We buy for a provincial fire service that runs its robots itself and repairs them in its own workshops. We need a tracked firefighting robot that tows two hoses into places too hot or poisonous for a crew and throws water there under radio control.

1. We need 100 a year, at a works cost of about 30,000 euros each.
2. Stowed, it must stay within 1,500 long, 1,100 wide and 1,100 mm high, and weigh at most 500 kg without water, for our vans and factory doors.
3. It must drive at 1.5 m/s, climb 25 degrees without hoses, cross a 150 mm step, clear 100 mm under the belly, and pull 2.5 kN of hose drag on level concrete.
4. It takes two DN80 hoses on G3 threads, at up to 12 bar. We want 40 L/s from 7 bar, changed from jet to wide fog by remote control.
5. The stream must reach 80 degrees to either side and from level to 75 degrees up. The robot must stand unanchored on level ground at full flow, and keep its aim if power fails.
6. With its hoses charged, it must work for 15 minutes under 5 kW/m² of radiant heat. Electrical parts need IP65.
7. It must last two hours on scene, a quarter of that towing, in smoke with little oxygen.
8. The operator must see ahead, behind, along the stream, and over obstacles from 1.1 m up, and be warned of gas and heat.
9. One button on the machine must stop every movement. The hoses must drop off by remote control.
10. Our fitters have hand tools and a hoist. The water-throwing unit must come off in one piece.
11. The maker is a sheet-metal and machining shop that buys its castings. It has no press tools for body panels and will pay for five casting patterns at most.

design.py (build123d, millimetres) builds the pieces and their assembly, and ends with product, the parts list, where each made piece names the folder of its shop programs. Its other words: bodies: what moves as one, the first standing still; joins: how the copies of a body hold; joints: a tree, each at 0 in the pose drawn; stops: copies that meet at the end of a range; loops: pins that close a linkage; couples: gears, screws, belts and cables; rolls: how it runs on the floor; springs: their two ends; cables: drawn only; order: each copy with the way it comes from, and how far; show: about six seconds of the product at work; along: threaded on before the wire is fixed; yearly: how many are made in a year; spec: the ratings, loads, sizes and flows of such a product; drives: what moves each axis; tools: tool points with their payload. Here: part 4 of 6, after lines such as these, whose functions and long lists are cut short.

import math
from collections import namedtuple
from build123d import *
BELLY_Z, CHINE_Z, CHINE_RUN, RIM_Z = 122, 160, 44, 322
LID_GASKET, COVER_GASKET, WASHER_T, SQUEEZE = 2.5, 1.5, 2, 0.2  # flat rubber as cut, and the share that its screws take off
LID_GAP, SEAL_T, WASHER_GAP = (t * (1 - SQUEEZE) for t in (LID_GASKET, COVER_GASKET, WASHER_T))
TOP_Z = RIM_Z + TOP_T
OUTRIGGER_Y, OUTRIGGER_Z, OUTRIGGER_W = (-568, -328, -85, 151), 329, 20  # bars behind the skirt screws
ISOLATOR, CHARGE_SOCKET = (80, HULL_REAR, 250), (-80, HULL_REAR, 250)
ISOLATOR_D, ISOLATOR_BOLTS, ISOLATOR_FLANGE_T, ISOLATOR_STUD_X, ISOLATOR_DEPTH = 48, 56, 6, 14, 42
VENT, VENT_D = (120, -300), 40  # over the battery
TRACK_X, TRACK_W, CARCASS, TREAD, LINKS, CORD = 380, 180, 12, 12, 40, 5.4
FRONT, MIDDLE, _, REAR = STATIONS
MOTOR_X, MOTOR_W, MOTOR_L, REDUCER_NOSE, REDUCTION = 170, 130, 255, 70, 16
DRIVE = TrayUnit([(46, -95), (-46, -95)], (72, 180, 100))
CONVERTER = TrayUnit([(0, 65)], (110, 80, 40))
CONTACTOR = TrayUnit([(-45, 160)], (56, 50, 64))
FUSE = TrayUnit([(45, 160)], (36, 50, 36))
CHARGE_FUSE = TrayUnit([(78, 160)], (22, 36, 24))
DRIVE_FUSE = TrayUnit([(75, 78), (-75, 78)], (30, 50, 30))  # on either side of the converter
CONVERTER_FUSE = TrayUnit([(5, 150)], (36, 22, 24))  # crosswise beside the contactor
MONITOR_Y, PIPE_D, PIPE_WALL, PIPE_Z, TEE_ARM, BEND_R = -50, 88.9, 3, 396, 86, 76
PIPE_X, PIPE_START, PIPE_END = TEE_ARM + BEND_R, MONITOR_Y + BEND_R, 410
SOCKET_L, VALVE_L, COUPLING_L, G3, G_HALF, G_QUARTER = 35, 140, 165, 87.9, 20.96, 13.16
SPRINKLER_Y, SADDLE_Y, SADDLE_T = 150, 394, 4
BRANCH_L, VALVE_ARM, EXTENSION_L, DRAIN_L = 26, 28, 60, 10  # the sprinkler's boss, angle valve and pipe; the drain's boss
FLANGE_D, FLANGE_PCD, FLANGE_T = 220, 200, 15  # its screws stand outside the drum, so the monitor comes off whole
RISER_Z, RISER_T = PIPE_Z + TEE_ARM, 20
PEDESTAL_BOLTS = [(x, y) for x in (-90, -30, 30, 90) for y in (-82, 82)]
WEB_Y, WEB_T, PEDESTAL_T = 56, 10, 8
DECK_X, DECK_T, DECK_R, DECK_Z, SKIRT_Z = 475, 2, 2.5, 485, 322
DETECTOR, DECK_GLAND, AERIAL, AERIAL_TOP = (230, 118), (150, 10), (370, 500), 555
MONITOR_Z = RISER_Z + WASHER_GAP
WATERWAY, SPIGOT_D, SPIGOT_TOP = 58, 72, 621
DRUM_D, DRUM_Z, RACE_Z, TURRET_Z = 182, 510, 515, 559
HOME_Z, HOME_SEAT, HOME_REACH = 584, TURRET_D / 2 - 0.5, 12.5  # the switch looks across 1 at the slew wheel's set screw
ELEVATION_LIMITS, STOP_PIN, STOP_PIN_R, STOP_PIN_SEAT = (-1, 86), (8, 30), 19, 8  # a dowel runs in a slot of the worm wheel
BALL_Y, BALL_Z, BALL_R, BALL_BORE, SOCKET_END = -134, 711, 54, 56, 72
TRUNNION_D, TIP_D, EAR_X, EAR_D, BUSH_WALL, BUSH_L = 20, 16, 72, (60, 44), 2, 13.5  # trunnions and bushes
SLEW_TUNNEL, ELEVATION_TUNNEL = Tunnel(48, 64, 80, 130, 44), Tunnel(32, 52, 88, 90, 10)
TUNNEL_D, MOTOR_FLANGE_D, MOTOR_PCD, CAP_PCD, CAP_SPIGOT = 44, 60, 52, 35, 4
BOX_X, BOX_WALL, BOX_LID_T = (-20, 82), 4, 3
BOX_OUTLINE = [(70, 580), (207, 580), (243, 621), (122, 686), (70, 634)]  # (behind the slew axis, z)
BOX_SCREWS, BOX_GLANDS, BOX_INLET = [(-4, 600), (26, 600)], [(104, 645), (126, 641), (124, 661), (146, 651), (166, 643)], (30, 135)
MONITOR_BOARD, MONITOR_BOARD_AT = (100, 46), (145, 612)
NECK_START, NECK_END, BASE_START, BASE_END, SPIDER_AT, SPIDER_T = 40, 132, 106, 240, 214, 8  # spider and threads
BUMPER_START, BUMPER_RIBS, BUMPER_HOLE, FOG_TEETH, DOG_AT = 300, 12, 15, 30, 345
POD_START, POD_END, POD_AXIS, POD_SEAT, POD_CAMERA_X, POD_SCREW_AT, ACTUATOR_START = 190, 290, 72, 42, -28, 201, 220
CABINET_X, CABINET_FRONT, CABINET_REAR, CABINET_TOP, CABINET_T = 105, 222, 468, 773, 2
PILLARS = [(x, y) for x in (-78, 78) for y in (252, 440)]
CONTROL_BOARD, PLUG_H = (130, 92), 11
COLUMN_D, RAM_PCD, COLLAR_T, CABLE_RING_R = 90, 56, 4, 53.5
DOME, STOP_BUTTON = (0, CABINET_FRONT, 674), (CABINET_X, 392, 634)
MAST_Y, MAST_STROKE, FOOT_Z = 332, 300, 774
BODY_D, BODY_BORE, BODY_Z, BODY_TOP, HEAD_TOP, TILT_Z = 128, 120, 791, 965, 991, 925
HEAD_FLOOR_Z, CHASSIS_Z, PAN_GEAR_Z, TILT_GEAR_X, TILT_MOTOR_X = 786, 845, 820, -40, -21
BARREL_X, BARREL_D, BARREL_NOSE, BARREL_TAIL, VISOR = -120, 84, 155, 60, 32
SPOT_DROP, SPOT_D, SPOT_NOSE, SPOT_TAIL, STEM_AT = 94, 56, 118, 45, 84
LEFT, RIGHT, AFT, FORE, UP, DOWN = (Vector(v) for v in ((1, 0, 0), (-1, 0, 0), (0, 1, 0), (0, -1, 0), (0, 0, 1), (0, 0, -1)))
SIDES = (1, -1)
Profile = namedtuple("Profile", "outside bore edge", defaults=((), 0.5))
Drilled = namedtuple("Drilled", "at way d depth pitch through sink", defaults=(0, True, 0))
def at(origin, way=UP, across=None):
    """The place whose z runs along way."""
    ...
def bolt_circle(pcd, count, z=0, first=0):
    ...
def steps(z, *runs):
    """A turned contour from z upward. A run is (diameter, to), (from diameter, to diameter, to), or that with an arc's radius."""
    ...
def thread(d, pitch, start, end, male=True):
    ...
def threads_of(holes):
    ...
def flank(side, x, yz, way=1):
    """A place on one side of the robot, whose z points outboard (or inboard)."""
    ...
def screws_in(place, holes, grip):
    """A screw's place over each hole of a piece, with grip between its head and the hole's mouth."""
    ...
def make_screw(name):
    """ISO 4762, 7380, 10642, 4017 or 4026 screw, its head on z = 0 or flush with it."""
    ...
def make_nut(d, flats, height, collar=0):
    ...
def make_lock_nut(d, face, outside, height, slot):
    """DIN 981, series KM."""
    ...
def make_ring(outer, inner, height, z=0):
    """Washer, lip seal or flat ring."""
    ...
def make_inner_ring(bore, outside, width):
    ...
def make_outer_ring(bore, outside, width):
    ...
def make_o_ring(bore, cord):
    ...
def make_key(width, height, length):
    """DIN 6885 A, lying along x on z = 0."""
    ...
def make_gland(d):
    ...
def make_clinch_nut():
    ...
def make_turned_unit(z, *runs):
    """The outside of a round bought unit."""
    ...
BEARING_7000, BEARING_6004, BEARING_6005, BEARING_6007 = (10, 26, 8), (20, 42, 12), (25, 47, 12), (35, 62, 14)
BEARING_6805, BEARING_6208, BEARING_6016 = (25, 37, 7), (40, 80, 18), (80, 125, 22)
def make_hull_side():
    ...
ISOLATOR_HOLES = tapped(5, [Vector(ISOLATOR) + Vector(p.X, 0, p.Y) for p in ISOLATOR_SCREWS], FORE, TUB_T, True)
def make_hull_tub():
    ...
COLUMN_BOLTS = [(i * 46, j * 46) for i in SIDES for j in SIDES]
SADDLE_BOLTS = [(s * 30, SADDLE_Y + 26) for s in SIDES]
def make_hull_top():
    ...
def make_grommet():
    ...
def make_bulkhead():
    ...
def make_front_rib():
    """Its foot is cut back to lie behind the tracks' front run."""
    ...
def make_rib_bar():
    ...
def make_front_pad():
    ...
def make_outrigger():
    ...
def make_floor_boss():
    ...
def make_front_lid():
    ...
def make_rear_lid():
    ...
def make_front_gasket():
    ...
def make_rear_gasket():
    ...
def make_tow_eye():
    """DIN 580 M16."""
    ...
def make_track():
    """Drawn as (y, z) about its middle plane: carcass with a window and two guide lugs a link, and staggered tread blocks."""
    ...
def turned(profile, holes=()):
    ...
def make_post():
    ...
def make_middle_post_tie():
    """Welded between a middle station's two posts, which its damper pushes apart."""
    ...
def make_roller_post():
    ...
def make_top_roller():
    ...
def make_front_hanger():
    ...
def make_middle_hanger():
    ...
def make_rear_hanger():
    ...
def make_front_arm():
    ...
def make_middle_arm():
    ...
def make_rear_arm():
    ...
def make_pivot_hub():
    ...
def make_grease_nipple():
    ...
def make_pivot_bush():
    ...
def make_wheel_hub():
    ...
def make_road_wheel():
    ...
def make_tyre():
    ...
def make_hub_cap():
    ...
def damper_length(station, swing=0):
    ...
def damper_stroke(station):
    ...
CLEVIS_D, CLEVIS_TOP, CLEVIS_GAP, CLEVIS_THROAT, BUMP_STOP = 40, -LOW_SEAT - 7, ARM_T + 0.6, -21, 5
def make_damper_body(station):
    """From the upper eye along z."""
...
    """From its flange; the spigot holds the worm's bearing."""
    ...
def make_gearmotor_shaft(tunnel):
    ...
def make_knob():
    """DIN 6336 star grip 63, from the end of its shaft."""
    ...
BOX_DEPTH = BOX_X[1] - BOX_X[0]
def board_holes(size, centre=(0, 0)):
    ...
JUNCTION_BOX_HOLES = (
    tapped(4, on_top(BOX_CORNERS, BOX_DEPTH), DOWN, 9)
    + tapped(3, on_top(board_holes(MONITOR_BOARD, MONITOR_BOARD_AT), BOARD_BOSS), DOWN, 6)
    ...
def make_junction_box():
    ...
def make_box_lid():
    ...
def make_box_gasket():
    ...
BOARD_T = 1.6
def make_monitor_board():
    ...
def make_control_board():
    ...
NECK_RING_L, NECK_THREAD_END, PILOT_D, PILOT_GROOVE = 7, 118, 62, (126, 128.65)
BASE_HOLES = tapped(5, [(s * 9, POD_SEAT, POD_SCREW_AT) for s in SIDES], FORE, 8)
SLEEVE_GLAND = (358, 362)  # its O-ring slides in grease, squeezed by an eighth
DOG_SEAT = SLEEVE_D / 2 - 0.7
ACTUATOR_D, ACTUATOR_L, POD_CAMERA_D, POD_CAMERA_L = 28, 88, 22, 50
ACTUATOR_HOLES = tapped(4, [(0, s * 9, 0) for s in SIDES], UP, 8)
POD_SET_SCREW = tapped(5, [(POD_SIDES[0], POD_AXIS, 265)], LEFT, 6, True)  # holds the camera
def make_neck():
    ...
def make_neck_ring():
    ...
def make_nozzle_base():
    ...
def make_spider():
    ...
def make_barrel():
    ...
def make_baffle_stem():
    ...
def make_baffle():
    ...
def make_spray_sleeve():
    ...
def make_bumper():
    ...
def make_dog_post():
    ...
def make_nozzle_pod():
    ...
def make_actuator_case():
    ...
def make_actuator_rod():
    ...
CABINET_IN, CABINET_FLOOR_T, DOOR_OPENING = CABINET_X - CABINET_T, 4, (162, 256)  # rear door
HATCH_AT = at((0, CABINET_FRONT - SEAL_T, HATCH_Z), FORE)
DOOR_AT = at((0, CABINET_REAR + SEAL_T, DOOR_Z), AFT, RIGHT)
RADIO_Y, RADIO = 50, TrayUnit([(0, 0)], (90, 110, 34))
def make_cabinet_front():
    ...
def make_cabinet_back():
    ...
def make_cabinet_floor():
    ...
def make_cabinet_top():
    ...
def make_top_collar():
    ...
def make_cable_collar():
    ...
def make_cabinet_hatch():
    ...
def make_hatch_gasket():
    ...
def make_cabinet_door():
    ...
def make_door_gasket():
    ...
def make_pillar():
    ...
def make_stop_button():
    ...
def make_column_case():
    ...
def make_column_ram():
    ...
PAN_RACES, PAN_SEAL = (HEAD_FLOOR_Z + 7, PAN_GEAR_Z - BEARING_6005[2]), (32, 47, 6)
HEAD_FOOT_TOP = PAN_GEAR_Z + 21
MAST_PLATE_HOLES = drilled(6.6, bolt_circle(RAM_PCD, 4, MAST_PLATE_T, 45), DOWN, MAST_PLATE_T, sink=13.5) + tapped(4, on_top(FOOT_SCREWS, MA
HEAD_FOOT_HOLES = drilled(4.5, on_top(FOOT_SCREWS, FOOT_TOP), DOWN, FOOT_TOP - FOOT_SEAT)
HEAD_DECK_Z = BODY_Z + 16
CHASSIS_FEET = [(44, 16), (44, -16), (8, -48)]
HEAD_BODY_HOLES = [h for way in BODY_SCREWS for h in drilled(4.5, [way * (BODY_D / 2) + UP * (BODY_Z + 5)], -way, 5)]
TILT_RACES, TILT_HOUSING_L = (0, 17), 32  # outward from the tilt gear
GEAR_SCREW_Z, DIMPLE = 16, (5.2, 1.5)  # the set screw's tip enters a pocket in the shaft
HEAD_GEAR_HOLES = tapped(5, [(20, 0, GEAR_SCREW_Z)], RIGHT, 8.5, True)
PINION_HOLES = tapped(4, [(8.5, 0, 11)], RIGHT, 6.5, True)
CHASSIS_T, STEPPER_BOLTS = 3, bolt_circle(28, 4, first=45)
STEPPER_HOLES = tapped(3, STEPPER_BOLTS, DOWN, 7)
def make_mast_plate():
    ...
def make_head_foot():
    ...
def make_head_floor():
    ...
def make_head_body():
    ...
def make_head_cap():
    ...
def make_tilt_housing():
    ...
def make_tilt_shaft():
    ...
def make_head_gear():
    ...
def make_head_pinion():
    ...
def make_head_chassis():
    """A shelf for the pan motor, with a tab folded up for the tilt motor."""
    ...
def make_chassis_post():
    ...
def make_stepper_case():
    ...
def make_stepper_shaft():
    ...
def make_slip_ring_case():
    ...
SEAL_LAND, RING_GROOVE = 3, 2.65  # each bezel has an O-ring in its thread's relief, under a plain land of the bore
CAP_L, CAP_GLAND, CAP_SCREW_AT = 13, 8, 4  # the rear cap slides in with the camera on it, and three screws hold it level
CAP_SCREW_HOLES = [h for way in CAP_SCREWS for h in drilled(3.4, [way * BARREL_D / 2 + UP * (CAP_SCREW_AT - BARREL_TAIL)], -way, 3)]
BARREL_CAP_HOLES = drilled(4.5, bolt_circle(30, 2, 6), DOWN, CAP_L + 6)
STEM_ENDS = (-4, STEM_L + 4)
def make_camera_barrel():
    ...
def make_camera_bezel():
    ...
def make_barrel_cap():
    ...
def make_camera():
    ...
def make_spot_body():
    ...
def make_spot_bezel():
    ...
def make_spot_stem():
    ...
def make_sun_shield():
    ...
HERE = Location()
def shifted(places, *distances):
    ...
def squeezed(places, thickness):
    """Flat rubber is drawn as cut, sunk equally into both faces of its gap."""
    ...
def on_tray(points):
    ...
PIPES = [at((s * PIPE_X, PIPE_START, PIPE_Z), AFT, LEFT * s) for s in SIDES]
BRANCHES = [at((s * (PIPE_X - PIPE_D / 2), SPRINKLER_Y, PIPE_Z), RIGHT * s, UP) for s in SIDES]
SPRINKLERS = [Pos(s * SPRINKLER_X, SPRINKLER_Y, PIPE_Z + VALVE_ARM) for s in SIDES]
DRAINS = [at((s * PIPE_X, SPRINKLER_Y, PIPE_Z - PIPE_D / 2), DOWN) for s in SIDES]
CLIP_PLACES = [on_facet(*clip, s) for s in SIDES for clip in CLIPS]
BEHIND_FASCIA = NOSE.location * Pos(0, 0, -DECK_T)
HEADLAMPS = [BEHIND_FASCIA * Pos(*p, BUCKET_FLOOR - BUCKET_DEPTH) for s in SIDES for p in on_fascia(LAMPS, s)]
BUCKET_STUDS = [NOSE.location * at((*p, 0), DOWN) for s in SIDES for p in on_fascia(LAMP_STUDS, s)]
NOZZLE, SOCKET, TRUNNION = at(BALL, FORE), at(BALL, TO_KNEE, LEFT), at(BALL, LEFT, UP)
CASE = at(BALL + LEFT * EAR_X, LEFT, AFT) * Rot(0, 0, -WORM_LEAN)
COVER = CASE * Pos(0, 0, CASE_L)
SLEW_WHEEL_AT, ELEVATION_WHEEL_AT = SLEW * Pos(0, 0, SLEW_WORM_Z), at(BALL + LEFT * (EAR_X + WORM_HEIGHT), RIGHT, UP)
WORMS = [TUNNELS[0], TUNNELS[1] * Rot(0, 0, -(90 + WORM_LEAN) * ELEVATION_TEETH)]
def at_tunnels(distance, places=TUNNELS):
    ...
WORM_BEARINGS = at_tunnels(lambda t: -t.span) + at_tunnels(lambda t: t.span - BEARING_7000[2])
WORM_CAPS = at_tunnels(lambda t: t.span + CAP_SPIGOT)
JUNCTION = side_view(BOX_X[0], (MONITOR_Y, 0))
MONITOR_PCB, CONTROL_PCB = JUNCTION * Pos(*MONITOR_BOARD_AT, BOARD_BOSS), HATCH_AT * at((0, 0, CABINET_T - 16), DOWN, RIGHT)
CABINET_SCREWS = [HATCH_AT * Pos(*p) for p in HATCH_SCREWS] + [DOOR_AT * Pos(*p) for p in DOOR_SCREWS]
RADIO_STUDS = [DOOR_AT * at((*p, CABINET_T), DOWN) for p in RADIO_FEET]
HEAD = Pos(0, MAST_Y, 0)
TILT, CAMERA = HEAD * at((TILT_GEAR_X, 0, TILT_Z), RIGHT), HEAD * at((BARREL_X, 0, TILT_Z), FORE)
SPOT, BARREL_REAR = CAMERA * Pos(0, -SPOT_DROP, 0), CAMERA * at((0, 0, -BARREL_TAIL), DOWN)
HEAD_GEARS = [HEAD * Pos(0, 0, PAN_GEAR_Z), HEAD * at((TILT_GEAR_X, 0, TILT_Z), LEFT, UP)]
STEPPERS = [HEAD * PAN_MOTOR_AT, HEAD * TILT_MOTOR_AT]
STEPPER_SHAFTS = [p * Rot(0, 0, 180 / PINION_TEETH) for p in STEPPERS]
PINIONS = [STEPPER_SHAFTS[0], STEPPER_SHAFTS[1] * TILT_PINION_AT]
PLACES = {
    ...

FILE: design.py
    "Converter": on_tray(CONVERTER.places),
    "Contactor": on_tray(CONTACTOR.places),
    "Main fuse": on_tray(FUSE.places),
    "Charge fuse": on_tray(CHARGE_FUSE.places),
    "Drive fuse": on_tray(DRIVE_FUSE.places),
    "Converter fuse": on_tray(CONVERTER_FUSE.places),
    "Unit screw": shifted(on_tray(UNIT_FEET), 3),
    "Isolator": [at(ISOLATOR, AFT)],
    "Isolator screw": screws_in(HERE, ISOLATOR_HOLES, ISOLATOR_FLANGE_T),
    "Charge socket": [at(CHARGE_SOCKET, AFT)],
    # Pipework
    "Tee": [Pos(0, MONITOR_Y, PIPE_Z)],
    "Pipe bend": [Pos(s * TEE_ARM, PIPE_START, PIPE_Z) * Rot(0, 0, a) for s, a in ((1, -90), (-1, 180))],
    "Feed pipe": [PIPES[0], PIPES[1] * Rot(0, 0, 90)],
    "Inlet socket": shifted(PIPES, PIPE_END - PIPE_START),
    "Check valve": shifted(PIPES, PIPE_END - PIPE_START + SOCKET_L),
    "Hose coupling": [at((s * PIPE_X, PIPE_END + SOCKET_L + VALVE_L, PIPE_Z), AFT) for s in SIDES],
    "Sprinkler boss": BRANCHES,
    "Sprinkler valve": shifted(BRANCHES, BRANCH_L),
    "Sprinkler pipe": SPRINKLERS,
    "Sprinkler": shifted(SPRINKLERS, EXTENSION_L),
    "Drain boss": DRAINS,
    "Drain valve": shifted(DRAINS, DRAIN_L),
    "Riser flange": [SLEW * Pos(0, 0, RISER_Z - RISER_T)],
    "Pedestal foot": [SLEW * Pos(0, 0, TOP_Z)],
    "Pedestal web": [SLEW * at((0, s * WEB_Y + WEB_T / 2, TOP_Z + PEDESTAL_T), FORE) for s in SIDES],
    "Pedestal bolt": [SLEW * Pos(x, y, TOP_Z + PEDESTAL_T) for x, y in PEDESTAL_BOLTS],
    "Pipe saddle": [Pos(0, SADDLE_Y, TOP_Z)],
    "Saddle screw": [Pos(x, y, TOP_Z + SADDLE_T) for x, y in SADDLE_BOLTS],
    # Deck
    "Roof": [HERE],
    "Fascia": [HERE],
    "Tail": [HERE],
    "Skirt": [HERE, turned_over("skirt")],
    "Left shoulder": [HERE],
    "Right shoulder": [HERE],
    "Left fender": [HERE],
    "Right fender": [HERE],
    "Left scoop": [HERE],
    "Right scoop": [HERE],
    "Left cheek": [HERE],
    "Right cheek": [HERE],
    "Hood wing": [HERE, turned_over("wing")],
    "Skirt screw": [flank(s, DECK_X, (y, OUTRIGGER_Z)) for s in SIDES for y in OUTRIGGER_Y],
    "Clip screw": CLIP_PLACES,
    "Cable clip": [p * at((0, 0, -DECK_T), DOWN) for p in CLIP_PLACES],
    "Left bucket": [BEHIND_FASCIA],
    "Right bucket": [BEHIND_FASCIA],
    "Bucket stud": BUCKET_STUDS,
    "Bucket nut": shifted(BUCKET_STUDS, DECK_T + 4),
    "Headlamp": HEADLAMPS,
    "Lamp nut": [p * at((0, 0, -BUCKET_FLOOR), DOWN) for p in HEADLAMPS],
    "Aerial": [Pos(AERIAL_AT.position)],
    "Aerial nut": [AERIAL_AT * at((0, 0, -DECK_T), DOWN)],
    "Detector post": [Pos(*DETECTOR, DECK_Z)],
    "Detector nut": [at((*DETECTOR, DECK_Z - DECK_T), DOWN)],
    "Gas detector": [Pos(*DETECTOR, DECK_Z + DETECTOR_POST_H)],
    "Deck gland": [Pos(*DECK_GLAND, DECK_Z)],
    "Gland nut": [at((*DECK_GLAND, DECK_Z - DECK_T), DOWN)],
    # Monitor: slew
    "Flange gasket": squeezed([SLEW * Pos(0, 0, RISER_Z)], WASHER_T),
    "Monitor flange": [SLEW * Pos(0, 0, MONITOR_Z)],

    "Flange bolt": [SLEW * Pos(p + UP * (MONITOR_Z + FLANGE_T)) for p in FLANGE_BOLTS],
    "Stop screw": screws_in(SLEW * Pos(0, 0, MONITOR_Z), FLANGE_STOPS, 0) + screws_in(SLEW, DRUM_HOLES[-1:], 0),
    "Spigot": [SLEW],
    "Spigot O-ring": shifted([SLEW], 614),
    "Drum": [SLEW],
    "Slew outer ring": shifted([SLEW], RACE_Z, RACE_Z + 22),
    "Slew inner ring": shifted([SLEW], RACE_Z, RACE_Z + 22),
    "Lock nut": shifted([SLEW], TURRET_Z),
    "Slew key": [SLEW * key_place(SPIGOT_D, SLEW_KEYSEAT, SLEW_KEY_Z)],
    "Slew wheel": [SLEW_WHEEL_AT],
    "Slew set screw": screws_in(SLEW_WHEEL_AT, SLEW_WHEEL_HOLES, SLEW_KEY_TOP + FLAG_L - SLEW_WHEEL.hub_d / 2),
    "Turret": [SLEW],
    "Turret screw": [SLEW * Pos(h.at + UP * h.depth) for h in TURRET_BOLT_HOLES],
    "Home switch": screws_in(SLEW, HOME_SWITCH_HOLE, 0),
    "Switch nut": screws_in(SLEW, HOME_SWITCH_HOLE, 0),
    "Slew worm": WORMS[:1],
    "Slew motor": at_tunnels(lambda t: -t.motor)[:1],
    "Slew motor shaft": at_tunnels(lambda t: -t.motor, WORMS)[:1],
    # Monitor: elevation
    "Ball socket": [SOCKET],
    "Ball seal": [SOCKET],
    "Ball": [NOZZLE],
    "Trunnion bush": [at(BALL + LEFT * (EAR_X + CASE_PILOT), RIGHT), at(BALL + RIGHT * EAR_X, LEFT)],
    "Stop pin": [SOCKET * at((EAR_X - STOP_PIN_SEAT, 0, -STOP_PIN_R), LEFT)],
    "Cover bush": shifted([COVER], COVER_BUSH_Z),
    "Trunnion pin": [at(BALL, RIGHT)],
    "Trunnion cap": [SOCKET * at((-EAR_X, 0, 0), RIGHT)],
    "Trunnion cap screw": screws_in(SOCKET, SOCKET_HOLES[-3:], TRUNNION_CAP_T),
    "Elevation shaft": [TRUNNION],
    "Encoder magnet": shifted([TRUNNION], SHAFT_TIP - MAGNET_POCKET[0].depth),
    "Elevation wheel": [ELEVATION_WHEEL_AT],
    "Gear case": [CASE],
    "Case screw": screws_in(CASE, CASE_BOLT_HOLES[:4], -CASE_COUNTERBORE),
    "Case cover": [COVER],
    "Cover screw": screws_in(CASE, CASE_HOLES[-4:], 3),
    "Encoder": [COVER * Pos(0, 0, ENCODER_Z)],
    "Encoder screw": screws_in(COVER, COVER_HOLES[-2:], 6),
    "Elevation worm": WORMS[1:],
    "Elevation motor": at_tunnels(lambda t: -t.motor)[1:],
    "Elevation motor shaft": at_tunnels(lambda t: -t.motor, WORMS)[1:],
    "Gearmotor screw": [p * at(q, DOWN) for p in at_tunnels(lambda t: -t.motor) for q in bolt_circle(MOTOR_PCD, 4, -5, 45)],
    "Worm outer ring": WORM_BEARINGS,
    "Worm inner ring": WORM_BEARINGS,
    "Worm cap": WORM_CAPS,
    "Worm seal": WORM_CAPS,
    "Worm cap screw": [q for p in WORM_CAPS for q in screws_in(p, WORM_CAP_HOLES, 0)],
    "Knob": at_tunnels(lambda t: t.knob, WORMS),
    "Knob pin": [p * at((0, -10, -9), AFT) for p in at_tunnels(lambda t: t.knob, WORMS)],
    "Junction box": [JUNCTION],
    "Box screw": [SLEW * at((x, BOX_FRONT + BOX_WALL, z), AFT) for x, z in BOX_SCREWS],
    "Box gasket": squeezed(shifted([JUNCTION], BOX_DEPTH), COVER_GASKET),
    "Box lid": shifted([JUNCTION], BOX_DEPTH + SEAL_T),
    "Box lid screw": screws_in(JUNCTION, JUNCTION_BOX_HOLES[:5], BOX_LID_T + SEAL_T),
    "Box gland": [JUNCTION * at((*p, 0), DOWN) for p in BOX_GLANDS],
    "Box inlet": [SLEW * at((*BOX_INLET, BOX_OUTLINE[0][1]), DOWN)],
    "Monitor board": [MONITOR_PCB],
    "Control board": [CONTROL_PCB],
    "Board screw": [p * Pos(*q, BOARD_T) for p, size in ((MONITOR_PCB, MONITOR_BOARD), (CONTROL_PCB, CONTROL_BOARD)) for q in board_holes(size)],
    # Nozzle
    "Neck": [NOZZLE],
    "Neck washer": squeezed(shifted([NOZZLE], NECK_SEAT), WASHER_T),
    "Neck ring": shifted([NOZZLE], BASE_START - NECK_RING_L),
    "Neck O-ring": shifted([NOZZLE], sum(PILOT_GROOVE) / 2),
    "Barrel washer": squeezed(shifted([NOZZLE], BASE_END), WASHER_T),
    "Nozzle base": [NOZZLE],
    "Spider": shifted([NOZZLE], SPIDER_AT),
    "Baffle stem": [NOZZLE],
    "Baffle": [NOZZLE],
    "Baffle nut": [NOZZLE * at((0, 0, SPIDER_AT), DOWN)],
    "Barrel": [NOZZLE],
    "Barrel O-ring": shifted([NOZZLE], sum(SLEEVE_GLAND) / 2),
    "Spray sleeve": [NOZZLE],
    "Bumper": [NOZZLE],
    "Dog post": [NOZZLE * at((0, DOG_SEAT, DOG_AT), AFT)],
    "Dog screw": [NOZZLE * at((0, POD_AXIS + 5, DOG_AT), AFT)],
    "Nozzle pod": [NOZZLE],
    "Pod screw": screws_in(NOZZLE, BASE_HOLES, 34),
    "Pod set screw": screws_in(NOZZLE, POD_SET_SCREW, -0.02),
    "Actuator screw": screws_in(NOZZLE * Pos(0, POD_AXIS, ACTUATOR_START), ACTUATOR_HOLES, ACTUATOR_START - POD_START),
    "Sleeve actuator": [NOZZLE * Pos(0, POD_AXIS, ACTUATOR_START)],
    "Actuator rod": [NOZZLE * Pos(0, POD_AXIS, ACTUATOR_START)],
    "Nozzle camera": [NOZZLE * Pos(POD_CAMERA_X, POD_AXIS, POD_END - POD_CAMERA_L)],
    # Cabinet and mast
    "Pillar": [Pos(x, y, TOP_Z) for x, y in PILLARS],
    "Pillar screw": [at((x, y, RIM_Z), DOWN) for x, y in PILLARS] + [Pos(x, y, DECK_Z + CABINET_FLOOR_T) for x, y in PILLARS],
    "Cabinet front": [HERE],
    "Cabinet back": [HERE],
    "Cabinet floor": [Pos(0, 0, DECK_Z)],
    "Cabinet top": [Pos(0, 0, CABINET_TOP - CABINET_T)],
    "Top collar": shifted([HEAD], CABINET_TOP - CABINET_T - COLLAR_T),
    "Cable collar": shifted([HEAD], DECK_Z + CABINET_FLOOR_T),
    "Hatch gasket": squeezed(shifted([HATCH_AT], -SEAL_T), COVER_GASKET),
    "Cabinet hatch": [HATCH_AT],
    "Door gasket": squeezed(shifted([DOOR_AT], -SEAL_T), COVER_GASKET),
    "Cabinet door": [DOOR_AT],
    "Cabinet nut": [p * at((0, 0, -SEAL_T - CABINET_T), DOWN) for p in CABINET_SCREWS],
    "Cabinet screw": shifted(CABINET_SCREWS, CABINET_T),
    "Standoff": [HATCH_AT * at((*p, CABINET_T), DOWN) for p in board_holes(CONTROL_BOARD)],
    "Radio": [DOOR_AT * at((0, RADIO_Y, 0), DOWN)],
    "Radio stud": RADIO_STUDS,
    "Radio nut": shifted(RADIO_STUDS, CABINET_T + 3),
    "Stop button": [at(STOP_BUTTON, LEFT)],
    "Button nut": [at(Vector(STOP_BUTTON) + RIGHT * CABINET_T, RIGHT)],
    "Heat sensor": [at(DOME, FORE)],
    "Sensor nut": [at(Vector(DOME) + AFT * CABINET_T, AFT)],
    "Mast column": [HEAD * Pos(0, 0, TOP_Z)],
    "Mast ram": [HEAD * Pos(0, 0, TOP_Z)],
    "Column screw": [HEAD * Pos(x, y, TOP_Z + 8) for x, y in COLUMN_BOLTS],
    "Mast plate": shifted([HEAD], FOOT_Z),
    "Plate screw": screws_in(HEAD * Pos(0, 0, FOOT_Z), MAST_PLATE_HOLES[:4], 0),
    # Camera head
    "Head foot": [HEAD],
    "Foot screw": screws_in(HEAD, HEAD_FOOT_HOLES, 0),
    "Head floor": [HEAD],
    "Floor O-ring": shifted([HEAD], BODY_Z + 11.3),
    "Pan outer ring": shifted([HEAD], *PAN_RACES),
    "Pan inner ring": shifted([HEAD], *PAN_RACES),
    "Pan seal": shifted([HEAD], HEAD_FLOOR_Z),
    "Head gear": HEAD_GEARS,
    "Gear set screw": [q for p in HEAD_GEARS for q in screws_in(p, HEAD_GEAR_HOLES, 0.5 - DIMPLE[1])],
    "Head pinion": PINIONS,
    "Pinion set screw": [q for p in PINIONS for q in screws_in(p, PINION_HOLES, 0)],
    "Stepper": STEPPERS,
    "Stepper shaft": STEPPER_SHAFTS,
    "Stepper screw": [q for p in STEPPERS for q in screws_in(p, STEPPER_HOLES, CHASSIS_T)],
    "Head chassis": [HEAD],
    "Chassis post": [HEAD * Pos(*p, HEAD_DECK_Z) for p in CHASSIS_FEET],
    "Chassis screw": [HEAD * Pos(*p, CHASSIS_Z + CHASSIS_T) for p in CHASSIS_FEET],
    "Slip ring": shifted([HEAD], HEAD_FOOT_TOP),
    "Slip ring rotor": shifted([HEAD], HEAD_FOOT_TOP),
    "Head body": [HEAD],
    "Body screw": screws_in(HEAD, HEAD_BODY_HOLES, 0),
    "Head cap": [HEAD],
    "Cap washer": squeezed(shifted([HEAD], BODY_TOP), WASHER_T),
    "Tilt housing": [TILT],
    "Tilt outer ring": shifted([TILT], *TILT_RACES),
    "Tilt inner ring": shifted([TILT], *TILT_RACES),
    "Tilt seal": shifted([TILT], TILT_HOUSING_L - 7),
    "Tilt shaft": [TILT],
    "Camera barrel": [CAMERA],
    "Sun shield": [CAMERA],
    "Camera bezel": shifted([CAMERA], BARREL_NOSE),
    "Camera O-ring": shifted([CAMERA], BARREL_NOSE - RING_GROOVE / 2, CAP_GLAND + RING_GROOVE / 2 - BARREL_TAIL),
    "Window": shifted([CAMERA], BARREL_NOSE),
    "Barrel cap": [BARREL_REAR],
    "Barrel cap screw": screws_in(CAMERA, CAP_SCREW_HOLES, 0),
    "Zoom camera": shifted([CAMERA], CAP_L - BARREL_TAIL),
    "Camera screw": screws_in(BARREL_REAR, BARREL_CAP_HOLES, 0),
    "Spot stem": [SPOT * at((0, SPOT_D / 2, STEM_AT), AFT)],
    "Stem bush": [SPOT * at((0, SPOT_D / 2 + y, STEM_AT), way) for y, way in zip(STEM_ENDS, (FORE, AFT))],
    "Spot body": [SPOT],
    "Spot lamp": [SPOT],
    "Spot O-ring": shifted([SPOT], SPOT_NOSE - RING_GROOVE / 2),
    "Spot bezel": shifted([SPOT], SPOT_NOSE),
    "Spot window": shifted([SPOT], SPOT_NOSE),
}


def copies(shape, name):
    return [place * shape for place in PLACES[name]]


if __name__ == "__main__":
    assembly = Compound(children=[
        *copies(make_hull_tub(), "Hull tub"),  # Hull tub
        *copies(make_hull_side(), "Hull side"),  # Hull side
        *copies(make_hull_top(), "Hull top"),  # Hull top
        *copies(make_bulkhead(), "Bulkhead"),  # Bulkhead
        *copies(make_front_rib(), "Front rib"),  # Front rib
        *copies(make_rib_bar(), "Rib bar"),  # Rib bar
        *copies(make_front_pad(), "Front pad"),  # Front pad
        *copies(make_screw("ISO4017 M10x10"), "Pad bolt"),  # Pad bolt
        *copies(make_outrigger(), "Outrigger"),  # Outrigger
        *copies(make_floor_boss(), "Floor boss"),  # Floor boss
        *copies(make_jack_lug(), "Jack lug"),  # Jack lug
        *copies(make_front_gasket(), "Front gasket"),  # Front gasket
        *copies(make_rear_gasket(), "Rear gasket"),  # Rear gasket
        *copies(make_front_lid(), "Front lid"),  # Front lid
        *copies(make_rear_lid(), "Rear lid"),  # Rear lid
        *copies(make_screw("ISO7380 M6x12"), "Lid screw"),  # Lid screw
        *copies(make_grommet(), "Duct grommet"),  # Duct grommet
        *copies(make_gland(16), "Hull gland"),  # Hull gland
        *copies(make_turned_unit(-16, (VENT_D, 0), (52, 10), (52, 46, 14)), "Hull vent"),  # Hull vent
        *copies(make_nut(VENT_D, 46, 6), "Vent nut"),  # Vent nut
        *copies(make_tow_eye(), "Tow eye"),  # Tow eye
        *copies(make_nut(16, 24, 14.8, 4.8), "Tow eye nut"),  # Tow eye nut
        *copies(make_turned_unit(-12, (20, 0), (30, 20), (30, 22, 23)), "Hull camera"),  # Hull camera
        *copies(make_post(), "Post"),  # Post
        *copies(make_middle_post_tie(), "Middle post tie"),  # Middle post tie
        *copies(make_front_hanger(), "Front hanger"),  # Front hanger
        *copies(make_middle_hanger(), "Middle hanger"),  # Middle hanger
        *copies(make_rear_hanger(), "Rear hanger"),  # Rear hanger
        *copies(make_screw("ISO7380 M10x20"), "Hanger screw"),  # Hanger screw
        *copies(make_front_arm(), "Front arm"),  # Front arm
        *copies(make_middle_arm(), "Middle arm"),  # Middle arm
        *copies(make_rear_arm(), "Rear arm"),  # Rear arm
        *copies(make_pivot_hub(), "Pivot hub"),  # Pivot hub
        *copies(make_pivot_bush(), "Pivot bush"),  # Pivot bush
        *copies(make_grease_nipple(), "Grease nipple"),  # Grease nipple
        *copies(make_wheel_hub(), "Wheel hub"),  # Wheel hub
        *copies(make_outer_ring(*BEARING_6004), "Wheel outer ring"),  # Wheel outer ring
        *copies(make_inner_ring(*BEARING_6004), "Wheel inner ring"),  # Wheel inner ring
        *copies(make_road_wheel(), "Road wheel"),  # Road wheel
        *copies(make_tyre(), "Tyre"),  # Tyre
        *copies(make_screw("ISO4762 M10x120"), "Wheel bolt"),  # Wheel bolt
        *copies(make_nut(10, 16, 8.4, 3.6), "Wheel nut"),  # Wheel nut
        *copies(make_hub_cap(), "Hub cap"),  # Hub cap
        *copies(make_damper_body(FRONT), "Front damper"),  # Front damper
        *copies(make_damper_rod(FRONT), "Front damper rod"),  # Front damper rod
        *copies(make_damper_body(MIDDLE), "Middle damper"),  # Middle damper
        *copies(make_damper_rod(MIDDLE), "Middle damper rod"),  # Middle damper rod
        *copies(make_damper_body(REAR), "Rear damper"),  # Rear damper
        *copies(make_damper_rod(REAR), "Rear damper rod"),  # Rear damper rod
        *copies(make_front_spring(), "Front spring"),  # Front spring
        *copies(make_middle_spring(), "Middle spring"),  # Middle spring
        *copies(make_rear_spring(), "Rear spring"),  # Rear spring
        *copies(make_damper_clevis(), "Damper clevis"),  # Damper clevis
        *copies(make_clevis_pin(), "Clevis pin"),  # Clevis pin
        *copies(make_roller_post(), "Roller post"),  # Roller post
        *copies(make_top_roller(), "Top roller"),  # Top roller
        *copies(make_ring(20, 10.5, 2), "Roller washer"),  # Roller washer
        *copies(make_screw("ISO7380 M10x20"), "Roller screw"),  # Roller screw
        *copies(make_idler_slide(), "Idler slide"),  # Idler slide
        *copies(make_idler_axle(), "Idler axle"),  # Idler axle
        *copies(make_ring(20, 10.5, 2), "Slide washer"),  # Slide washer
        *copies(make_screw("ISO4017 M10x35"), "Slide bolt"),  # Slide bolt
        *copies(make_screw("ISO4017 M10x80"), "Jack screw"),  # Jack screw
        *copies(make_idler(), "Idler"),  # Idler
        *copies(make_outer_ring(*BEARING_6007), "Idler outer ring"),  # Idler outer ring
        *copies(make_inner_ring(*BEARING_6007), "Idler inner ring"),  # Idler inner ring
        *copies(make_idler_spacer(), "Idler spacer"),  # Idler spacer
        *copies(make_lock_nut(AXLE_D, 43, 52, 8, 5), "Idler nut"),  # Idler nut
        *copies(make_idler_cap(), "Idler cap"),  # Idler cap
        *copies(make_track(), "Track"),  # Track
        *copies(make_output_housing(), "Output housing"),  # Output housing
        *copies(make_o_ring(135, 3), "Housing O-ring"),  # Housing O-ring
        *copies(make_ring(16, 10.7, 1.5), "Housing washer"),  # Housing washer
        *copies(make_screw("ISO4762 M10x35"), "Housing screw"),  # Housing screw
        *copies(make_output_shaft(), "Output shaft"),  # Output shaft
        *copies(make_outer_ring(*BEARING_6208), "Output outer ring"),  # Output outer ring
        *copies(make_inner_ring(*BEARING_6208), "Output inner ring"),  # Output inner ring
        *copies(make_circlip(), "Output circlip"),  # Output circlip
        *copies(make_ring(62, 39.6, 8), "Output seal"),  # Output seal
        *copies(make_key(*DRIVE_KEY), "Drive key"),  # Drive key
        *copies(make_sprocket_hub(), "Sprocket hub"),  # Sprocket hub
        *copies(make_sprocket(), "Sprocket"),  # Sprocket
        *copies(make_end_washer(), "End washer"),  # End washer
        *copies(make_screw("ISO4017 M12x25"), "End bolt"),  # End bolt
        *copies(make_reducer_case(), "Reducer case"),  # Reducer case
        *copies(make_reducer_output(), "Reducer output"),  # Reducer output
        *copies(make_reducer_input(), "Reducer input"),  # Reducer input
        *copies(make_motor_case(), "Track motor"),  # Track motor
        *copies(make_motor_rotor(), "Track rotor"),  # Track rotor
        *copies(make_screw("ISO4762 M8x25"), "Motor screw"),  # Motor screw
        *copies(make_battery_stop(), "Battery stop"),  # Battery stop
        *copies(make_battery_mat(), "Battery mat"),  # Battery mat
        *copies(make_battery(), "Battery"),  # Battery
        *copies(make_battery_strap(), "Battery strap"),  # Battery strap
        *copies(make_screw("ISO4762 M6x16"), "Strap screw"),  # Strap screw
        *copies(make_tray(), "Tray"),  # Tray
        *copies(make_turned_unit(0, (6, 20)), "Tray stud"),  # Tray stud
        *copies(make_nut(6, 10, 5.2), "Tray nut"),  # Tray nut
        *copies(make_tray_unit(DRIVE, 6), "Servo drive"),  # Servo drive
        *copies(make_tray_unit(CONVERTER, 1), "Converter"),  # Converter
        *copies(make_tray_unit(CONTACTOR), "Contactor"),  # Contactor
        *copies(make_tray_unit(FUSE), "Main fuse"),  # Main fuse
        *copies(make_tray_unit(CHARGE_FUSE), "Charge fuse"),  # Charge fuse
        *copies(make_tray_unit(DRIVE_FUSE), "Drive fuse"),  # Drive fuse
        *copies(make_tray_unit(CONVERTER_FUSE), "Converter fuse"),  # Converter fuse
        *copies(make_screw("ISO4762 M5x10"), "Unit screw"),  # Unit screw
        *copies(make_isolator(), "Isolator"),  # Isolator
        *copies(make_screw("ISO4762 M5x12"), "Isolator screw"),  # Isolator screw
        *copies(make_turned_unit(-12, (20, 0), (34, 6), (30, 30)), "Charge socket"),  # Charge socket
        *copies(make_tee(), "Tee"),  # Tee
        *copies(make_pipe_bend(), "Pipe bend"),  # Pipe bend
        *copies(make_feed_pipe(), "Feed pipe"),  # Feed pipe
        *copies(make_inlet_socket(), "Inlet socket"),  # Inlet socket
        *copies(make_check_valve(), "Check valve"),  # Check valve
        *copies(make_hose_coupling(), "Hose coupling"),  # Hose coupling
        *copies(make_sprinkler_boss(), "Sprinkler boss"),  # Sprinkler boss
        *copies(make_sprinkler_valve(), "Sprinkler valve"),  # Sprinkler valve
        *copies(make_sprinkler_pipe(), "Sprinkler pipe"),  # Sprinkler pipe
        *copies(make_sprinkler(), "Sprinkler"),  # Sprinkler
        *copies(make_drain_boss(), "Drain boss"),  # Drain boss
        *copies(make_drain_valve(), "Drain valve"),  # Drain valve
        *copies(make_riser_flange(), "Riser flange"),  # Riser flange
        *copies(make_pedestal_foot(), "Pedestal foot"),  # Pedestal foot
        *copies(make_pedestal_web(), "Pedestal web"),  # Pedestal web
        *copies(make_screw("ISO4017 M8x16"), "Pedestal bolt"),  # Pedestal bolt
        *copies(make_pipe_saddle(), "Pipe saddle"),  # Pipe saddle
        *copies(make_screw("ISO4762 M8x12"), "Saddle screw"),  # Saddle screw
        *copies(make_roof(), "Roof"),  # Roof
        *copies(make_fascia(), "Fascia"),  # Fascia
        *copies(make_tail(), "Tail"),  # Tail
        *copies(make_skirt(), "Skirt"),  # Skirt
        *copies(make_left_shoulder(), "Left shoulder"),  # Left shoulder
        *copies(make_right_shoulder(), "Right shoulder"),  # Right shoulder
        *copies(make_left_fender(), "Left fender"),  # Left fender
        *copies(make_right_fender(), "Right fender"),  # Right fender
        *copies(make_left_scoop(), "Left scoop"),  # Left scoop
        *copies(make_right_scoop(), "Right scoop"),  # Right scoop
        *copies(make_left_cheek(), "Left cheek"),  # Left cheek
        *copies(make_right_cheek(), "Right cheek"),  # Right cheek
        *copies(make_hood_wing(), "Hood wing"),  # Hood wing
        *copies(make_screw("ISO7380 M6x12"), "Skirt screw"),  # Skirt screw
        *copies(make_screw("ISO7380 M6x10"), "Clip screw"),  # Clip screw
        *copies(make_cable_clip(), "Cable clip"),  # Cable clip
        *copies(make_left_bucket(), "Left bucket"),  # Left bucket
        *copies(make_right_bucket(), "Right bucket"),  # Right bucket
        *copies(make_turned_unit(0, (4, 12)), "Bucket stud"),  # Bucket stud
        *copies(make_nut(4, 7, 3.2), "Bucket nut"),  # Bucket nut
        *copies(make_turned_unit(-16, (10, 0), (27, 12), (27, 10, 18, 16)), "Headlamp"),  # Headlamp
        *copies(make_nut(10, 16, 5), "Lamp nut"),  # Lamp nut
        *copies(make_aerial(), "Aerial"),  # Aerial
        *copies(make_nut(12, 18, 6), "Aerial nut"),  # Aerial nut
        *copies(make_detector_post(), "Detector post"),  # Detector post
        *copies(make_nut(20, 30, 10), "Detector nut"),  # Detector nut
        *copies(make_turned_unit(-12, (20, 0), (45, 34), (42, 36), (45, 44), (45, 38, 46)), "Gas detector"),  # Gas detector
        *copies(make_gland(16), "Deck gland"),  # Deck gland
        *copies(make_nut(16, 22, 5), "Gland nut"),  # Gland nut
        *copies(make_flange_gasket(), "Flange gasket"),  # Flange gasket
        *copies(make_monitor_flange(), "Monitor flange"),  # Monitor flange
        *copies(make_screw("ISO4762 M10x35"), "Flange bolt"),  # Flange bolt
        *copies(make_screw("ISO4762 M8x12"), "Stop screw"),  # Stop screw
        *copies(make_spigot(), "Spigot"),  # Spigot
        *copies(make_o_ring(67, 3), "Spigot O-ring"),  # Spigot O-ring
        *copies(make_drum(), "Drum"),  # Drum
        *copies(make_outer_ring(*BEARING_6016), "Slew outer ring"),  # Slew outer ring
        *copies(make_inner_ring(*BEARING_6016), "Slew inner ring"),  # Slew inner ring
        *copies(make_lock_nut(75, 88, 98, 13, 8), "Lock nut"),  # Lock nut
        *copies(make_key(*SLEW_KEY), "Slew key"),  # Slew key
        *copies(make_slew_wheel(), "Slew wheel"),  # Slew wheel
        *copies(make_screw(f"ISO4026 M8x{FLAG_L}"), "Slew set screw"),  # Slew set screw
        *copies(make_turret(), "Turret"),  # Turret
        *copies(make_screw("ISO4762 M8x25"), "Turret screw"),  # Turret screw
        *copies(make_turned_unit(-HOME_REACH, (8, 12), (6, 18)), "Home switch"),  # Home switch
        *copies(make_nut(8, 13, 4), "Switch nut"),  # Switch nut
        *copies(make_slew_worm(), "Slew worm"),  # Slew worm
        *copies(make_gearmotor_case(SLEW_TUNNEL), "Slew motor"),  # Slew motor
        *copies(make_gearmotor_shaft(SLEW_TUNNEL), "Slew motor shaft"),  # Slew motor shaft
        *copies(make_ball_socket(), "Ball socket"),  # Ball socket
        *copies(make_ball_seal(), "Ball seal"),  # Ball seal
        *copies(make_ball(), "Ball"),  # Ball
        *copies(make_trunnion_bush(), "Trunnion bush"),  # Trunnion bush
        *copies(make_turned_unit(0, STOP_PIN), "Stop pin"),  # Stop pin
        *copies(make_cover_bush(), "Cover bush"),  # Cover bush
        *copies(make_trunnion_pin(), "Trunnion pin"),  # Trunnion pin
        *copies(make_trunnion_cap(), "Trunnion cap"),  # Trunnion cap
        *copies(make_screw("ISO7380 M4x10"), "Trunnion cap screw"),  # Trunnion cap screw
        *copies(make_elevation_shaft(), "Elevation shaft"),  # Elevation shaft
        *copies(make_turned_unit(0, (MAGNET_POCKET[0].d - 0.05, MAGNET_L)), "Encoder magnet"),  # Encoder magnet
        *copies(make_elevation_wheel(), "Elevation wheel"),  # Elevation wheel
        *copies(make_gear_case(), "Gear case"),  # Gear case
        *copies(make_screw("ISO4762 M6x16"), "Case screw"),  # Case screw
        *copies(make_case_cover(), "Case cover"),  # Case cover
        *copies(make_screw("ISO4762 M3x10"), "Cover screw"),  # Cover screw
        *copies(make_encoder(), "Encoder"),  # Encoder
        *copies(make_screw("ISO4762 M3x12"), "Encoder screw"),  # Encoder screw
        *copies(make_elevation_worm(), "Elevation worm"),  # Elevation worm
        *copies(make_gearmotor_case(ELEVATION_TUNNEL), "Elevation motor"),  # Elevation motor
        *copies(make_gearmotor_shaft(ELEVATION_TUNNEL), "Elevation motor shaft"),  # Elevation motor shaft
        *copies(make_screw("ISO4762 M4x10"), "Gearmotor screw"),  # Gearmotor screw
        *copies(make_outer_ring(*BEARING_7000), "Worm outer ring"),  # Worm outer ring
        *copies(make_inner_ring(*BEARING_7000), "Worm inner ring"),  # Worm inner ring
        *copies(make_worm_cap(), "Worm cap"),  # Worm cap
        *copies(make_ring(18, 9.7, 4, -3), "Worm seal"),  # Worm seal
        *copies(make_screw("ISO7380 M4x10"), "Worm cap screw"),  # Worm cap screw
        *copies(make_knob(), "Knob"),  # Knob
        *copies(make_turned_unit(0, (3, 20)), "Knob pin"),  # Knob pin
        *copies(make_junction_box(), "Junction box"),  # Junction box
        *copies(make_screw("ISO4762 M6x10"), "Box screw"),  # Box screw
        *copies(make_box_gasket(), "Box gasket"),  # Box gasket
        *copies(make_box_lid(), "Box lid"),  # Box lid
        *copies(make_screw("ISO7380 M4x10"), "Box lid screw"),  # Box lid screw
        *copies(make_gland(12), "Box gland"),  # Box gland
        *copies(make_gland(16), "Box inlet"),  # Box inlet
        *copies(make_monitor_board(), "Monitor board"),  # Monitor board
        *copies(make_control_board(), "Control board"),  # Control board
        *copies(make_screw("ISO4762 M3x6"), "Board screw"),  # Board screw
        *copies(make_neck(), "Neck"),  # Neck
        *copies(make_ring(64, BALL_BORE, WASHER_T), "Neck washer"),  # Neck washer
        *copies(make_neck_ring(), "Neck ring"),  # Neck ring
        *copies(make_o_ring(61, 2), "Neck O-ring"),  # Neck O-ring
        *copies(make_ring(86, 76, WASHER_T), "Barrel washer"),  # Barrel washer
        *copies(make_nozzle_base(), "Nozzle base"),  # Nozzle base

        *copies(make_spider(), "Spider"),  # Spider
        *copies(make_baffle_stem(), "Baffle stem"),  # Baffle stem
        *copies(make_baffle(), "Baffle"),  # Baffle
        *copies(make_nut(10, 16, 8.4, 3.6), "Baffle nut"),  # Baffle nut
        *copies(make_barrel(), "Barrel"),  # Barrel
        *copies(make_o_ring(74.5, 3), "Barrel O-ring"),  # Barrel O-ring
        *copies(make_spray_sleeve(), "Spray sleeve"),  # Spray sleeve
        *copies(make_bumper(), "Bumper"),  # Bumper
        *copies(make_dog_post(), "Dog post"),  # Dog post
        *copies(make_screw("ISO4762 M6x40"), "Dog screw"),  # Dog screw
        *copies(make_nozzle_pod(), "Nozzle pod"),  # Nozzle pod
        *copies(make_screw("ISO4762 M5x40"), "Pod screw"),  # Pod screw
        *copies(make_screw("ISO4026 M5x5"), "Pod set screw"),  # Pod set screw
        *copies(make_screw("ISO4762 M4x35"), "Actuator screw"),  # Actuator screw
        *copies(make_actuator_case(), "Sleeve actuator"),  # Sleeve actuator
        *copies(make_actuator_rod(), "Actuator rod"),  # Actuator rod
        *copies(make_turned_unit(0, (POD_CAMERA_D - 0.05, POD_CAMERA_L + 6), (16, POD_CAMERA_L + 8)), "Nozzle camera"),  # Nozzle camera
        *copies(make_pillar(), "Pillar"),  # Pillar
        *copies(make_screw("ISO4762 M8x20"), "Pillar screw"),  # Pillar screw
        *copies(make_cabinet_front(), "Cabinet front"),  # Cabinet front
        *copies(make_cabinet_back(), "Cabinet back"),  # Cabinet back
        *copies(make_cabinet_floor(), "Cabinet floor"),  # Cabinet floor
        *copies(make_cabinet_top(), "Cabinet top"),  # Cabinet top
        *copies(make_top_collar(), "Top collar"),  # Top collar
        *copies(make_cable_collar(), "Cable collar"),  # Cable collar
        *copies(make_hatch_gasket(), "Hatch gasket"),  # Hatch gasket
        *copies(make_cabinet_hatch(), "Cabinet hatch"),  # Cabinet hatch
        *copies(make_door_gasket(), "Door gasket"),  # Door gasket
        *copies(make_cabinet_door(), "Cabinet door"),  # Cabinet door
        *copies(make_clinch_nut(), "Cabinet nut"),  # Cabinet nut
        *copies(make_screw("ISO7380 M4x10"), "Cabinet screw"),  # Cabinet screw
        *copies(make_ring(4.2, 3, 16), "Standoff"),  # Standoff
        *copies(make_tray_unit(RADIO), "Radio"),  # Radio
        *copies(make_turned_unit(0, (5, 12)), "Radio stud"),  # Radio stud
        *copies(make_nut(5, 8, 4.7), "Radio nut"),  # Radio nut
        *copies(make_stop_button(), "Stop button"),  # Stop button
        *copies(make_nut(22, 28, 6), "Button nut"),  # Button nut
        *copies(make_turned_unit(-16, (20, 0), (42, 4), (42, 4, 18, 23)), "Heat sensor"),  # Heat sensor
        *copies(make_nut(20, 30, 10), "Sensor nut"),  # Sensor nut
        *copies(make_column_case(), "Mast column"),  # Mast column
        *copies(make_column_ram(), "Mast ram"),  # Mast ram
        *copies(make_screw("ISO4762 M8x16"), "Column screw"),  # Column screw
        *copies(make_mast_plate(), "Mast plate"),  # Mast plate
        *copies(make_screw("ISO10642 M6x12"), "Plate screw"),  # Plate screw
        *copies(make_head_foot(), "Head foot"),  # Head foot
        *copies(make_screw("ISO7380 M4x10"), "Foot screw"),  # Foot screw
        *copies(make_head_floor(), "Head floor"),  # Head floor
        *copies(make_o_ring(116, 2), "Floor O-ring"),  # Floor O-ring
        *copies(make_outer_ring(*BEARING_6005), "Pan outer ring"),  # Pan outer ring
        *copies(make_inner_ring(*BEARING_6005), "Pan inner ring"),  # Pan inner ring
        *copies(make_ring(PAN_SEAL[1], PAN_SEAL[0] - 0.3, PAN_SEAL[2]), "Pan seal"),  # Pan seal
        *copies(make_head_gear(), "Head gear"),  # Head gear
        *copies(make_screw("ISO4026 M5x8"), "Gear set screw"),  # Gear set screw
        *copies(make_head_pinion(), "Head pinion"),  # Head pinion
        *copies(make_screw("ISO4026 M4x6"), "Pinion set screw"),  # Pinion set screw
        *copies(make_stepper_case(), "Stepper"),  # Stepper
        *copies(make_stepper_shaft(), "Stepper shaft"),  # Stepper shaft
        *copies(make_screw("ISO4762 M3x8"), "Stepper screw"),  # Stepper screw
        *copies(make_head_chassis(), "Head chassis"),  # Head chassis
        *copies(make_chassis_post(), "Chassis post"),  # Chassis post
        *copies(make_screw("ISO4762 M4x10"), "Chassis screw"),  # Chassis screw
        *copies(make_slip_ring_case(), "Slip ring"),  # Slip ring
        *copies(make_turned_unit(-15.9, (6, 3)), "Slip ring rotor"),  # Slip ring rotor
        *copies(make_head_body(), "Head body"),  # Head body
        *copies(make_screw("ISO7380 M4x10"), "Body screw"),  # Body screw
        *copies(make_head_cap(), "Head cap"),  # Head cap
        *copies(make_ring(130, 122, WASHER_T), "Cap washer"),  # Cap washer
        *copies(make_tilt_housing(), "Tilt housing"),  # Tilt housing
        *copies(make_outer_ring(*BEARING_6805), "Tilt outer ring"),  # Tilt outer ring
        *copies(make_inner_ring(*BEARING_6805), "Tilt inner ring"),  # Tilt inner ring
        *copies(make_ring(37, 27.7, 6), "Tilt seal"),  # Tilt seal
        *copies(make_tilt_shaft(), "Tilt shaft"),  # Tilt shaft
        *copies(make_camera_barrel(), "Camera barrel"),  # Camera barrel
        *copies(make_sun_shield(), "Sun shield"),  # Sun shield
        *copies(make_camera_bezel(), "Camera bezel"),  # Camera bezel
        *copies(make_o_ring(75, 2), "Camera O-ring"),  # Camera O-ring
        *copies(make_turned_unit(-1, (70, 3)), "Window"),  # Window
        *copies(make_barrel_cap(), "Barrel cap"),  # Barrel cap
        *copies(make_screw("ISO7380 M3x8"), "Barrel cap screw"),  # Barrel cap screw
        *copies(make_camera(), "Zoom camera"),  # Zoom camera
        *copies(make_screw("ISO7380 M4x25"), "Camera screw"),  # Camera screw
        *copies(make_spot_stem(), "Spot stem"),  # Spot stem
        *copies(turned(Profile(steps(-6, (6.05, 0), (9, 1.5)), steps(-6, (4.2, 1.5)), 0)), "Stem bush"),  # Stem bush
        *copies(make_spot_body(), "Spot body"),  # Spot body
        *copies(make_turned_unit(SPOT_TAIL + 8, (42, SPOT_TAIL + 16), (36, SPOT_NOSE - 20), (47.8, SPOT_NOSE - 14), (40, SPOT_NOSE - 2)), "Spot lamp"),  # Spot lamp
        *copies(make_o_ring(47, 2), "Spot O-ring"),  # Spot O-ring
        *copies(make_spot_bezel(), "Spot bezel"),  # Spot bezel
        *copies(make_turned_unit(0, (42, 3)), "Spot window"),  # Spot window
    ])

# ---------------------------------------------------------------- the product

S235, S355, DC01, C45, CRMO = "mild steel S235", "structural steel S355", "steel DC01", "steel C45", "alloy steel 42CrMo4"
HARD_ALLOY, SS420 = "aluminium 7075-T6", "stainless steel 420"  # 420 and 42CrMo4 are bought quenched and tempered
SS, BRONZE, ALLOY, SHEET_ALLOY, A356 = "stainless steel 304", "phosphor bronze", "aluminium 6061-T6", "aluminium 5052-H32", "aluminium A356"
RED, GREY, BLACK, CHARCOAL, OLIVE = "#e61e22 paint", "#a3a2a0 paint", "#1d1d1f paint", "#38383a paint", "#3a3d1c paint"
ANODISED, DARK, RUBBER, ZINC, STEEL, POLISHED = "black anodised", "blackened steel", "black rubber", "zinc steel", "stainless steel", "chrome"
REDUCER = f"right-angle planetary reducer {REDUCTION}:1, hollow output 35"
TRACK_MOTOR = "brushless servo motor 48 V 3 kW 3000 rpm, 130 frame, with 24 V brake and encoder"
SLEW_MOTOR = "geared DC motor 24 V 60 W, 110 rpm, 3.2 N m, hexagon socket 8, with encoder, IP67"
ELEVATION_MOTOR = "geared DC motor 24 V 60 W, 50 rpm, 8 N m, hexagon socket 8, with encoder, IP67"
WORM_BEARING = "angular contact ball bearing 7000AC, 10 x 26 x 8"
WHEEL_BEARING, IDLER_BEARING = "sealed ball bearing 6004-2RS, 20 x 42 x 12", "sealed ball bearing 6007-2RS, 35 x 62 x 14"
PAN_BEARING = "stainless ball bearing S6005-2RS, 25 x 47 x 12"
ACTUATOR = "linear actuator 24 V 10 W, 300 N, stroke 25, IP67"
COLUMN = "lifting column actuator 24 V 60 W, 500 N, stroke 300, hollow, with end switches and potentiometer"
STEPPER = "geared stepper motor 24 V 10 W, 27:1, 1.5 N m, with driver, encoder, home switch and spring brake"
SLIP_RING = "capsule slip ring 12.5 mm, 12 ways, 2 A"


def listed(threads):
    return [t for t in threads if isinstance(t, dict)] + threads_of([t for t in threads if isinstance(t, Drilled)])


def made(material, finish, threads=()):
    return {"material": material, "finish": finish, **({"threads": listed(threads)} if threads else {})}


def bought(name, finish=None, grams=None, threads=(), material=None):
    return {key: value for key, value in dict(bought=name, finish=finish, grams=grams, threads=listed(threads), material=material).items() if value}


def damper(station, grams, is_rod=False):
    foot = damper_length(station) + CLEVIS_TOP
    name = f"oil damper with spring seat and bump stop, {damper_length(station):.0f} long, stroke {damper_stroke(station):.0f}"
    return bought(name, "chrome", grams, [thread(10, 1.5, foot, foot + 10)] if is_rod else ())


PIECES = {
    "Hull tub": made(S235, BLACK),
    "Hull side": made(S355, BLACK),
    "Hull top": made(S235, BLACK),
    "Bulkhead": made(S235, BLACK),
    "Front rib": made(S235, BLACK),
    "Rib bar": made(S235, BLACK),
    "Front pad": made(S235, BLACK),
    "Pad bolt": bought("ISO4017 M10x10", ZINC),
    "Outrigger": made(S235, BLACK),
    "Floor boss": made(S235, BLACK),
    "Jack lug": made(S235, BLACK),
    "Front gasket": made("silicone", RUBBER),
    "Rear gasket": made("silicone", RUBBER),
    "Front lid": made(S355, BLACK),
    "Rear lid": made(S355, BLACK),
    "Lid screw": bought("ISO7380 M6x12", STEEL),
    "Duct grommet": bought("open grommet for a 50 hole in 4 mm plate", RUBBER, 7, material="rubber EPDM"),
    "Hull gland": bought("GLAND M16", "nickel"),
    "Hull vent": bought("battery box vent M40 x 1.5, IP67: breathing membrane, bursts at 0.1 bar", "black plastic", 35, [thread(VENT_D, 1.5, 0, -16)]),
    "Vent nut": bought("gland lock nut M40 x 1.5", "nickel", 28, [thread(VENT_D, 1.5, 0, 6, False)]),
    "Tow eye": bought("DIN 580 eye bolt M16", ZINC, 280, [thread(16, 2, 0, -27)]),
    "Tow eye nut": bought("ISO7040 M16", ZINC),
    "Hull camera": bought("bulkhead camera 12 V 2 W, IP68, M20", DARK, 90, [thread(20, 1.5, 0, -12)]),
    "Post": made(S355, BLACK),
    "Middle post tie": made(S355, BLACK),
    "Front hanger": made(S355, OLIVE),
    "Middle hanger": made(S355, OLIVE),
    "Rear hanger": made(S355, OLIVE),
    "Hanger screw": bought("ISO7380 M10x20", DARK),
    "Front arm": made(S355, BLACK),
    "Middle arm": made(S355, BLACK),
    "Rear arm": made(S355, BLACK),
    "Pivot hub": made(S355, BLACK),
    "Pivot bush": made(BRONZE, "bronze"),
    "Grease nipple": bought("grease nipple DIN 71412 A, M6", ZINC, 3, [thread(6, 1, 0, -5)]),
    "Wheel hub": made(S355, BLACK),
    "Wheel outer ring": bought(WHEEL_BEARING, "steel", 45),
    "Wheel inner ring": bought(WHEEL_BEARING, "steel", 24),
    "Road wheel": made(C45, BLACK),
    "Tyre": made("rubber NR", RUBBER),
    "Wheel bolt": bought("ISO4762 M10x120", ZINC),
    "Wheel nut": bought("ISO7040 M10", ZINC),
    "Hub cap": made(ALLOY, ANODISED),
    "Front damper": damper(FRONT, 300),
    "Front damper rod": damper(FRONT, 70, True),
    "Middle damper": damper(MIDDLE, 380),
    "Middle damper rod": damper(MIDDLE, 70, True),
    "Rear damper": damper(REAR, 310),
    "Rear damper rod": damper(REAR, 70, True),
    "Front spring": made("spring steel", BLACK),
    "Middle spring": made("spring steel", BLACK),
    "Rear spring": made("spring steel", BLACK),
    "Damper clevis": made(C45, ZINC),
    "Clevis pin": bought("shoulder screw ISO 7379, 10 x 25, M8", DARK, 29, [thread(8, 1.25, -CLEVIS_PIN_L, -CLEVIS_PIN_L - 13)]),
    "Roller post": made(S355, BLACK),
    "Top roller": made("acetal (POM)", "black plastic"),
    "Roller washer": bought("ISO7089 M10", ZINC),
    "Roller screw": bought("ISO7380 M10x20", DARK),
    "Idler slide": made(S355, BLACK),
    "Idler axle": made(S355, BLACK, [IDLER_AXLE_THREAD]),
    "Slide washer": bought("ISO7089 M10", ZINC),  # 300 HV
    "Slide bolt": bought("ISO4017 M10x35", ZINC),
    "Jack screw": bought("ISO4017 M10x80", DARK),
    "Idler": made(C45, BLACK),
    "Idler outer ring": bought(IDLER_BEARING, "steel", 100),
    "Idler inner ring": bought(IDLER_BEARING, "steel", 55),
    "Idler spacer": made(S355, ZINC),
    "Idler nut": bought("lock nut KM7, M35 x 1.5", "steel", 53, [thread(AXLE_D, 1.5, 0, 8, False)]),
    "Idler cap": made(ALLOY, ANODISED),
    "Track": bought(f"endless rubber track {TRACK_W} x 60 x {LINKS}, steel cord", RUBBER, 13850, material="rubber"),
    "Output housing": made(C45, BLACK),
    "Housing O-ring": bought("ORING 135x3", RUBBER),
    "Housing washer": bought("bonded sealing washer M10", ZINC, 1),
    "Housing screw": bought("ISO4762 M10x35", DARK),
    "Output shaft": made(CRMO, "blackened steel"),
    "Output outer ring": bought("ball bearing 6208-2RS, 40 x 80 x 18", "steel", 240),
    "Output inner ring": bought("ball bearing 6208-2RS, 40 x 80 x 18", "steel", 130),
    "Output circlip": bought("internal circlip DIN 472, 80 x 2.5", DARK, 22, material="spring steel") | {"flexible": True},
    "Output seal": bought("double lip shaft seal 40 x 62 x 8", RUBBER, 25, material="rubber NBR"),
    "Drive key": bought("parallel key DIN 6885 A 10 x 8 x 45", "steel", 27),
    "Sprocket hub": made(S355, BLACK),
    "Sprocket": made("wear steel 450 HB", BLACK),
    "End washer": made(S235, BLACK),
    "End bolt": bought("ISO4017 M12x25", ZINC),
    "Reducer case": bought(REDUCER, "grey paint", 9500, REDUCER_HOLES),
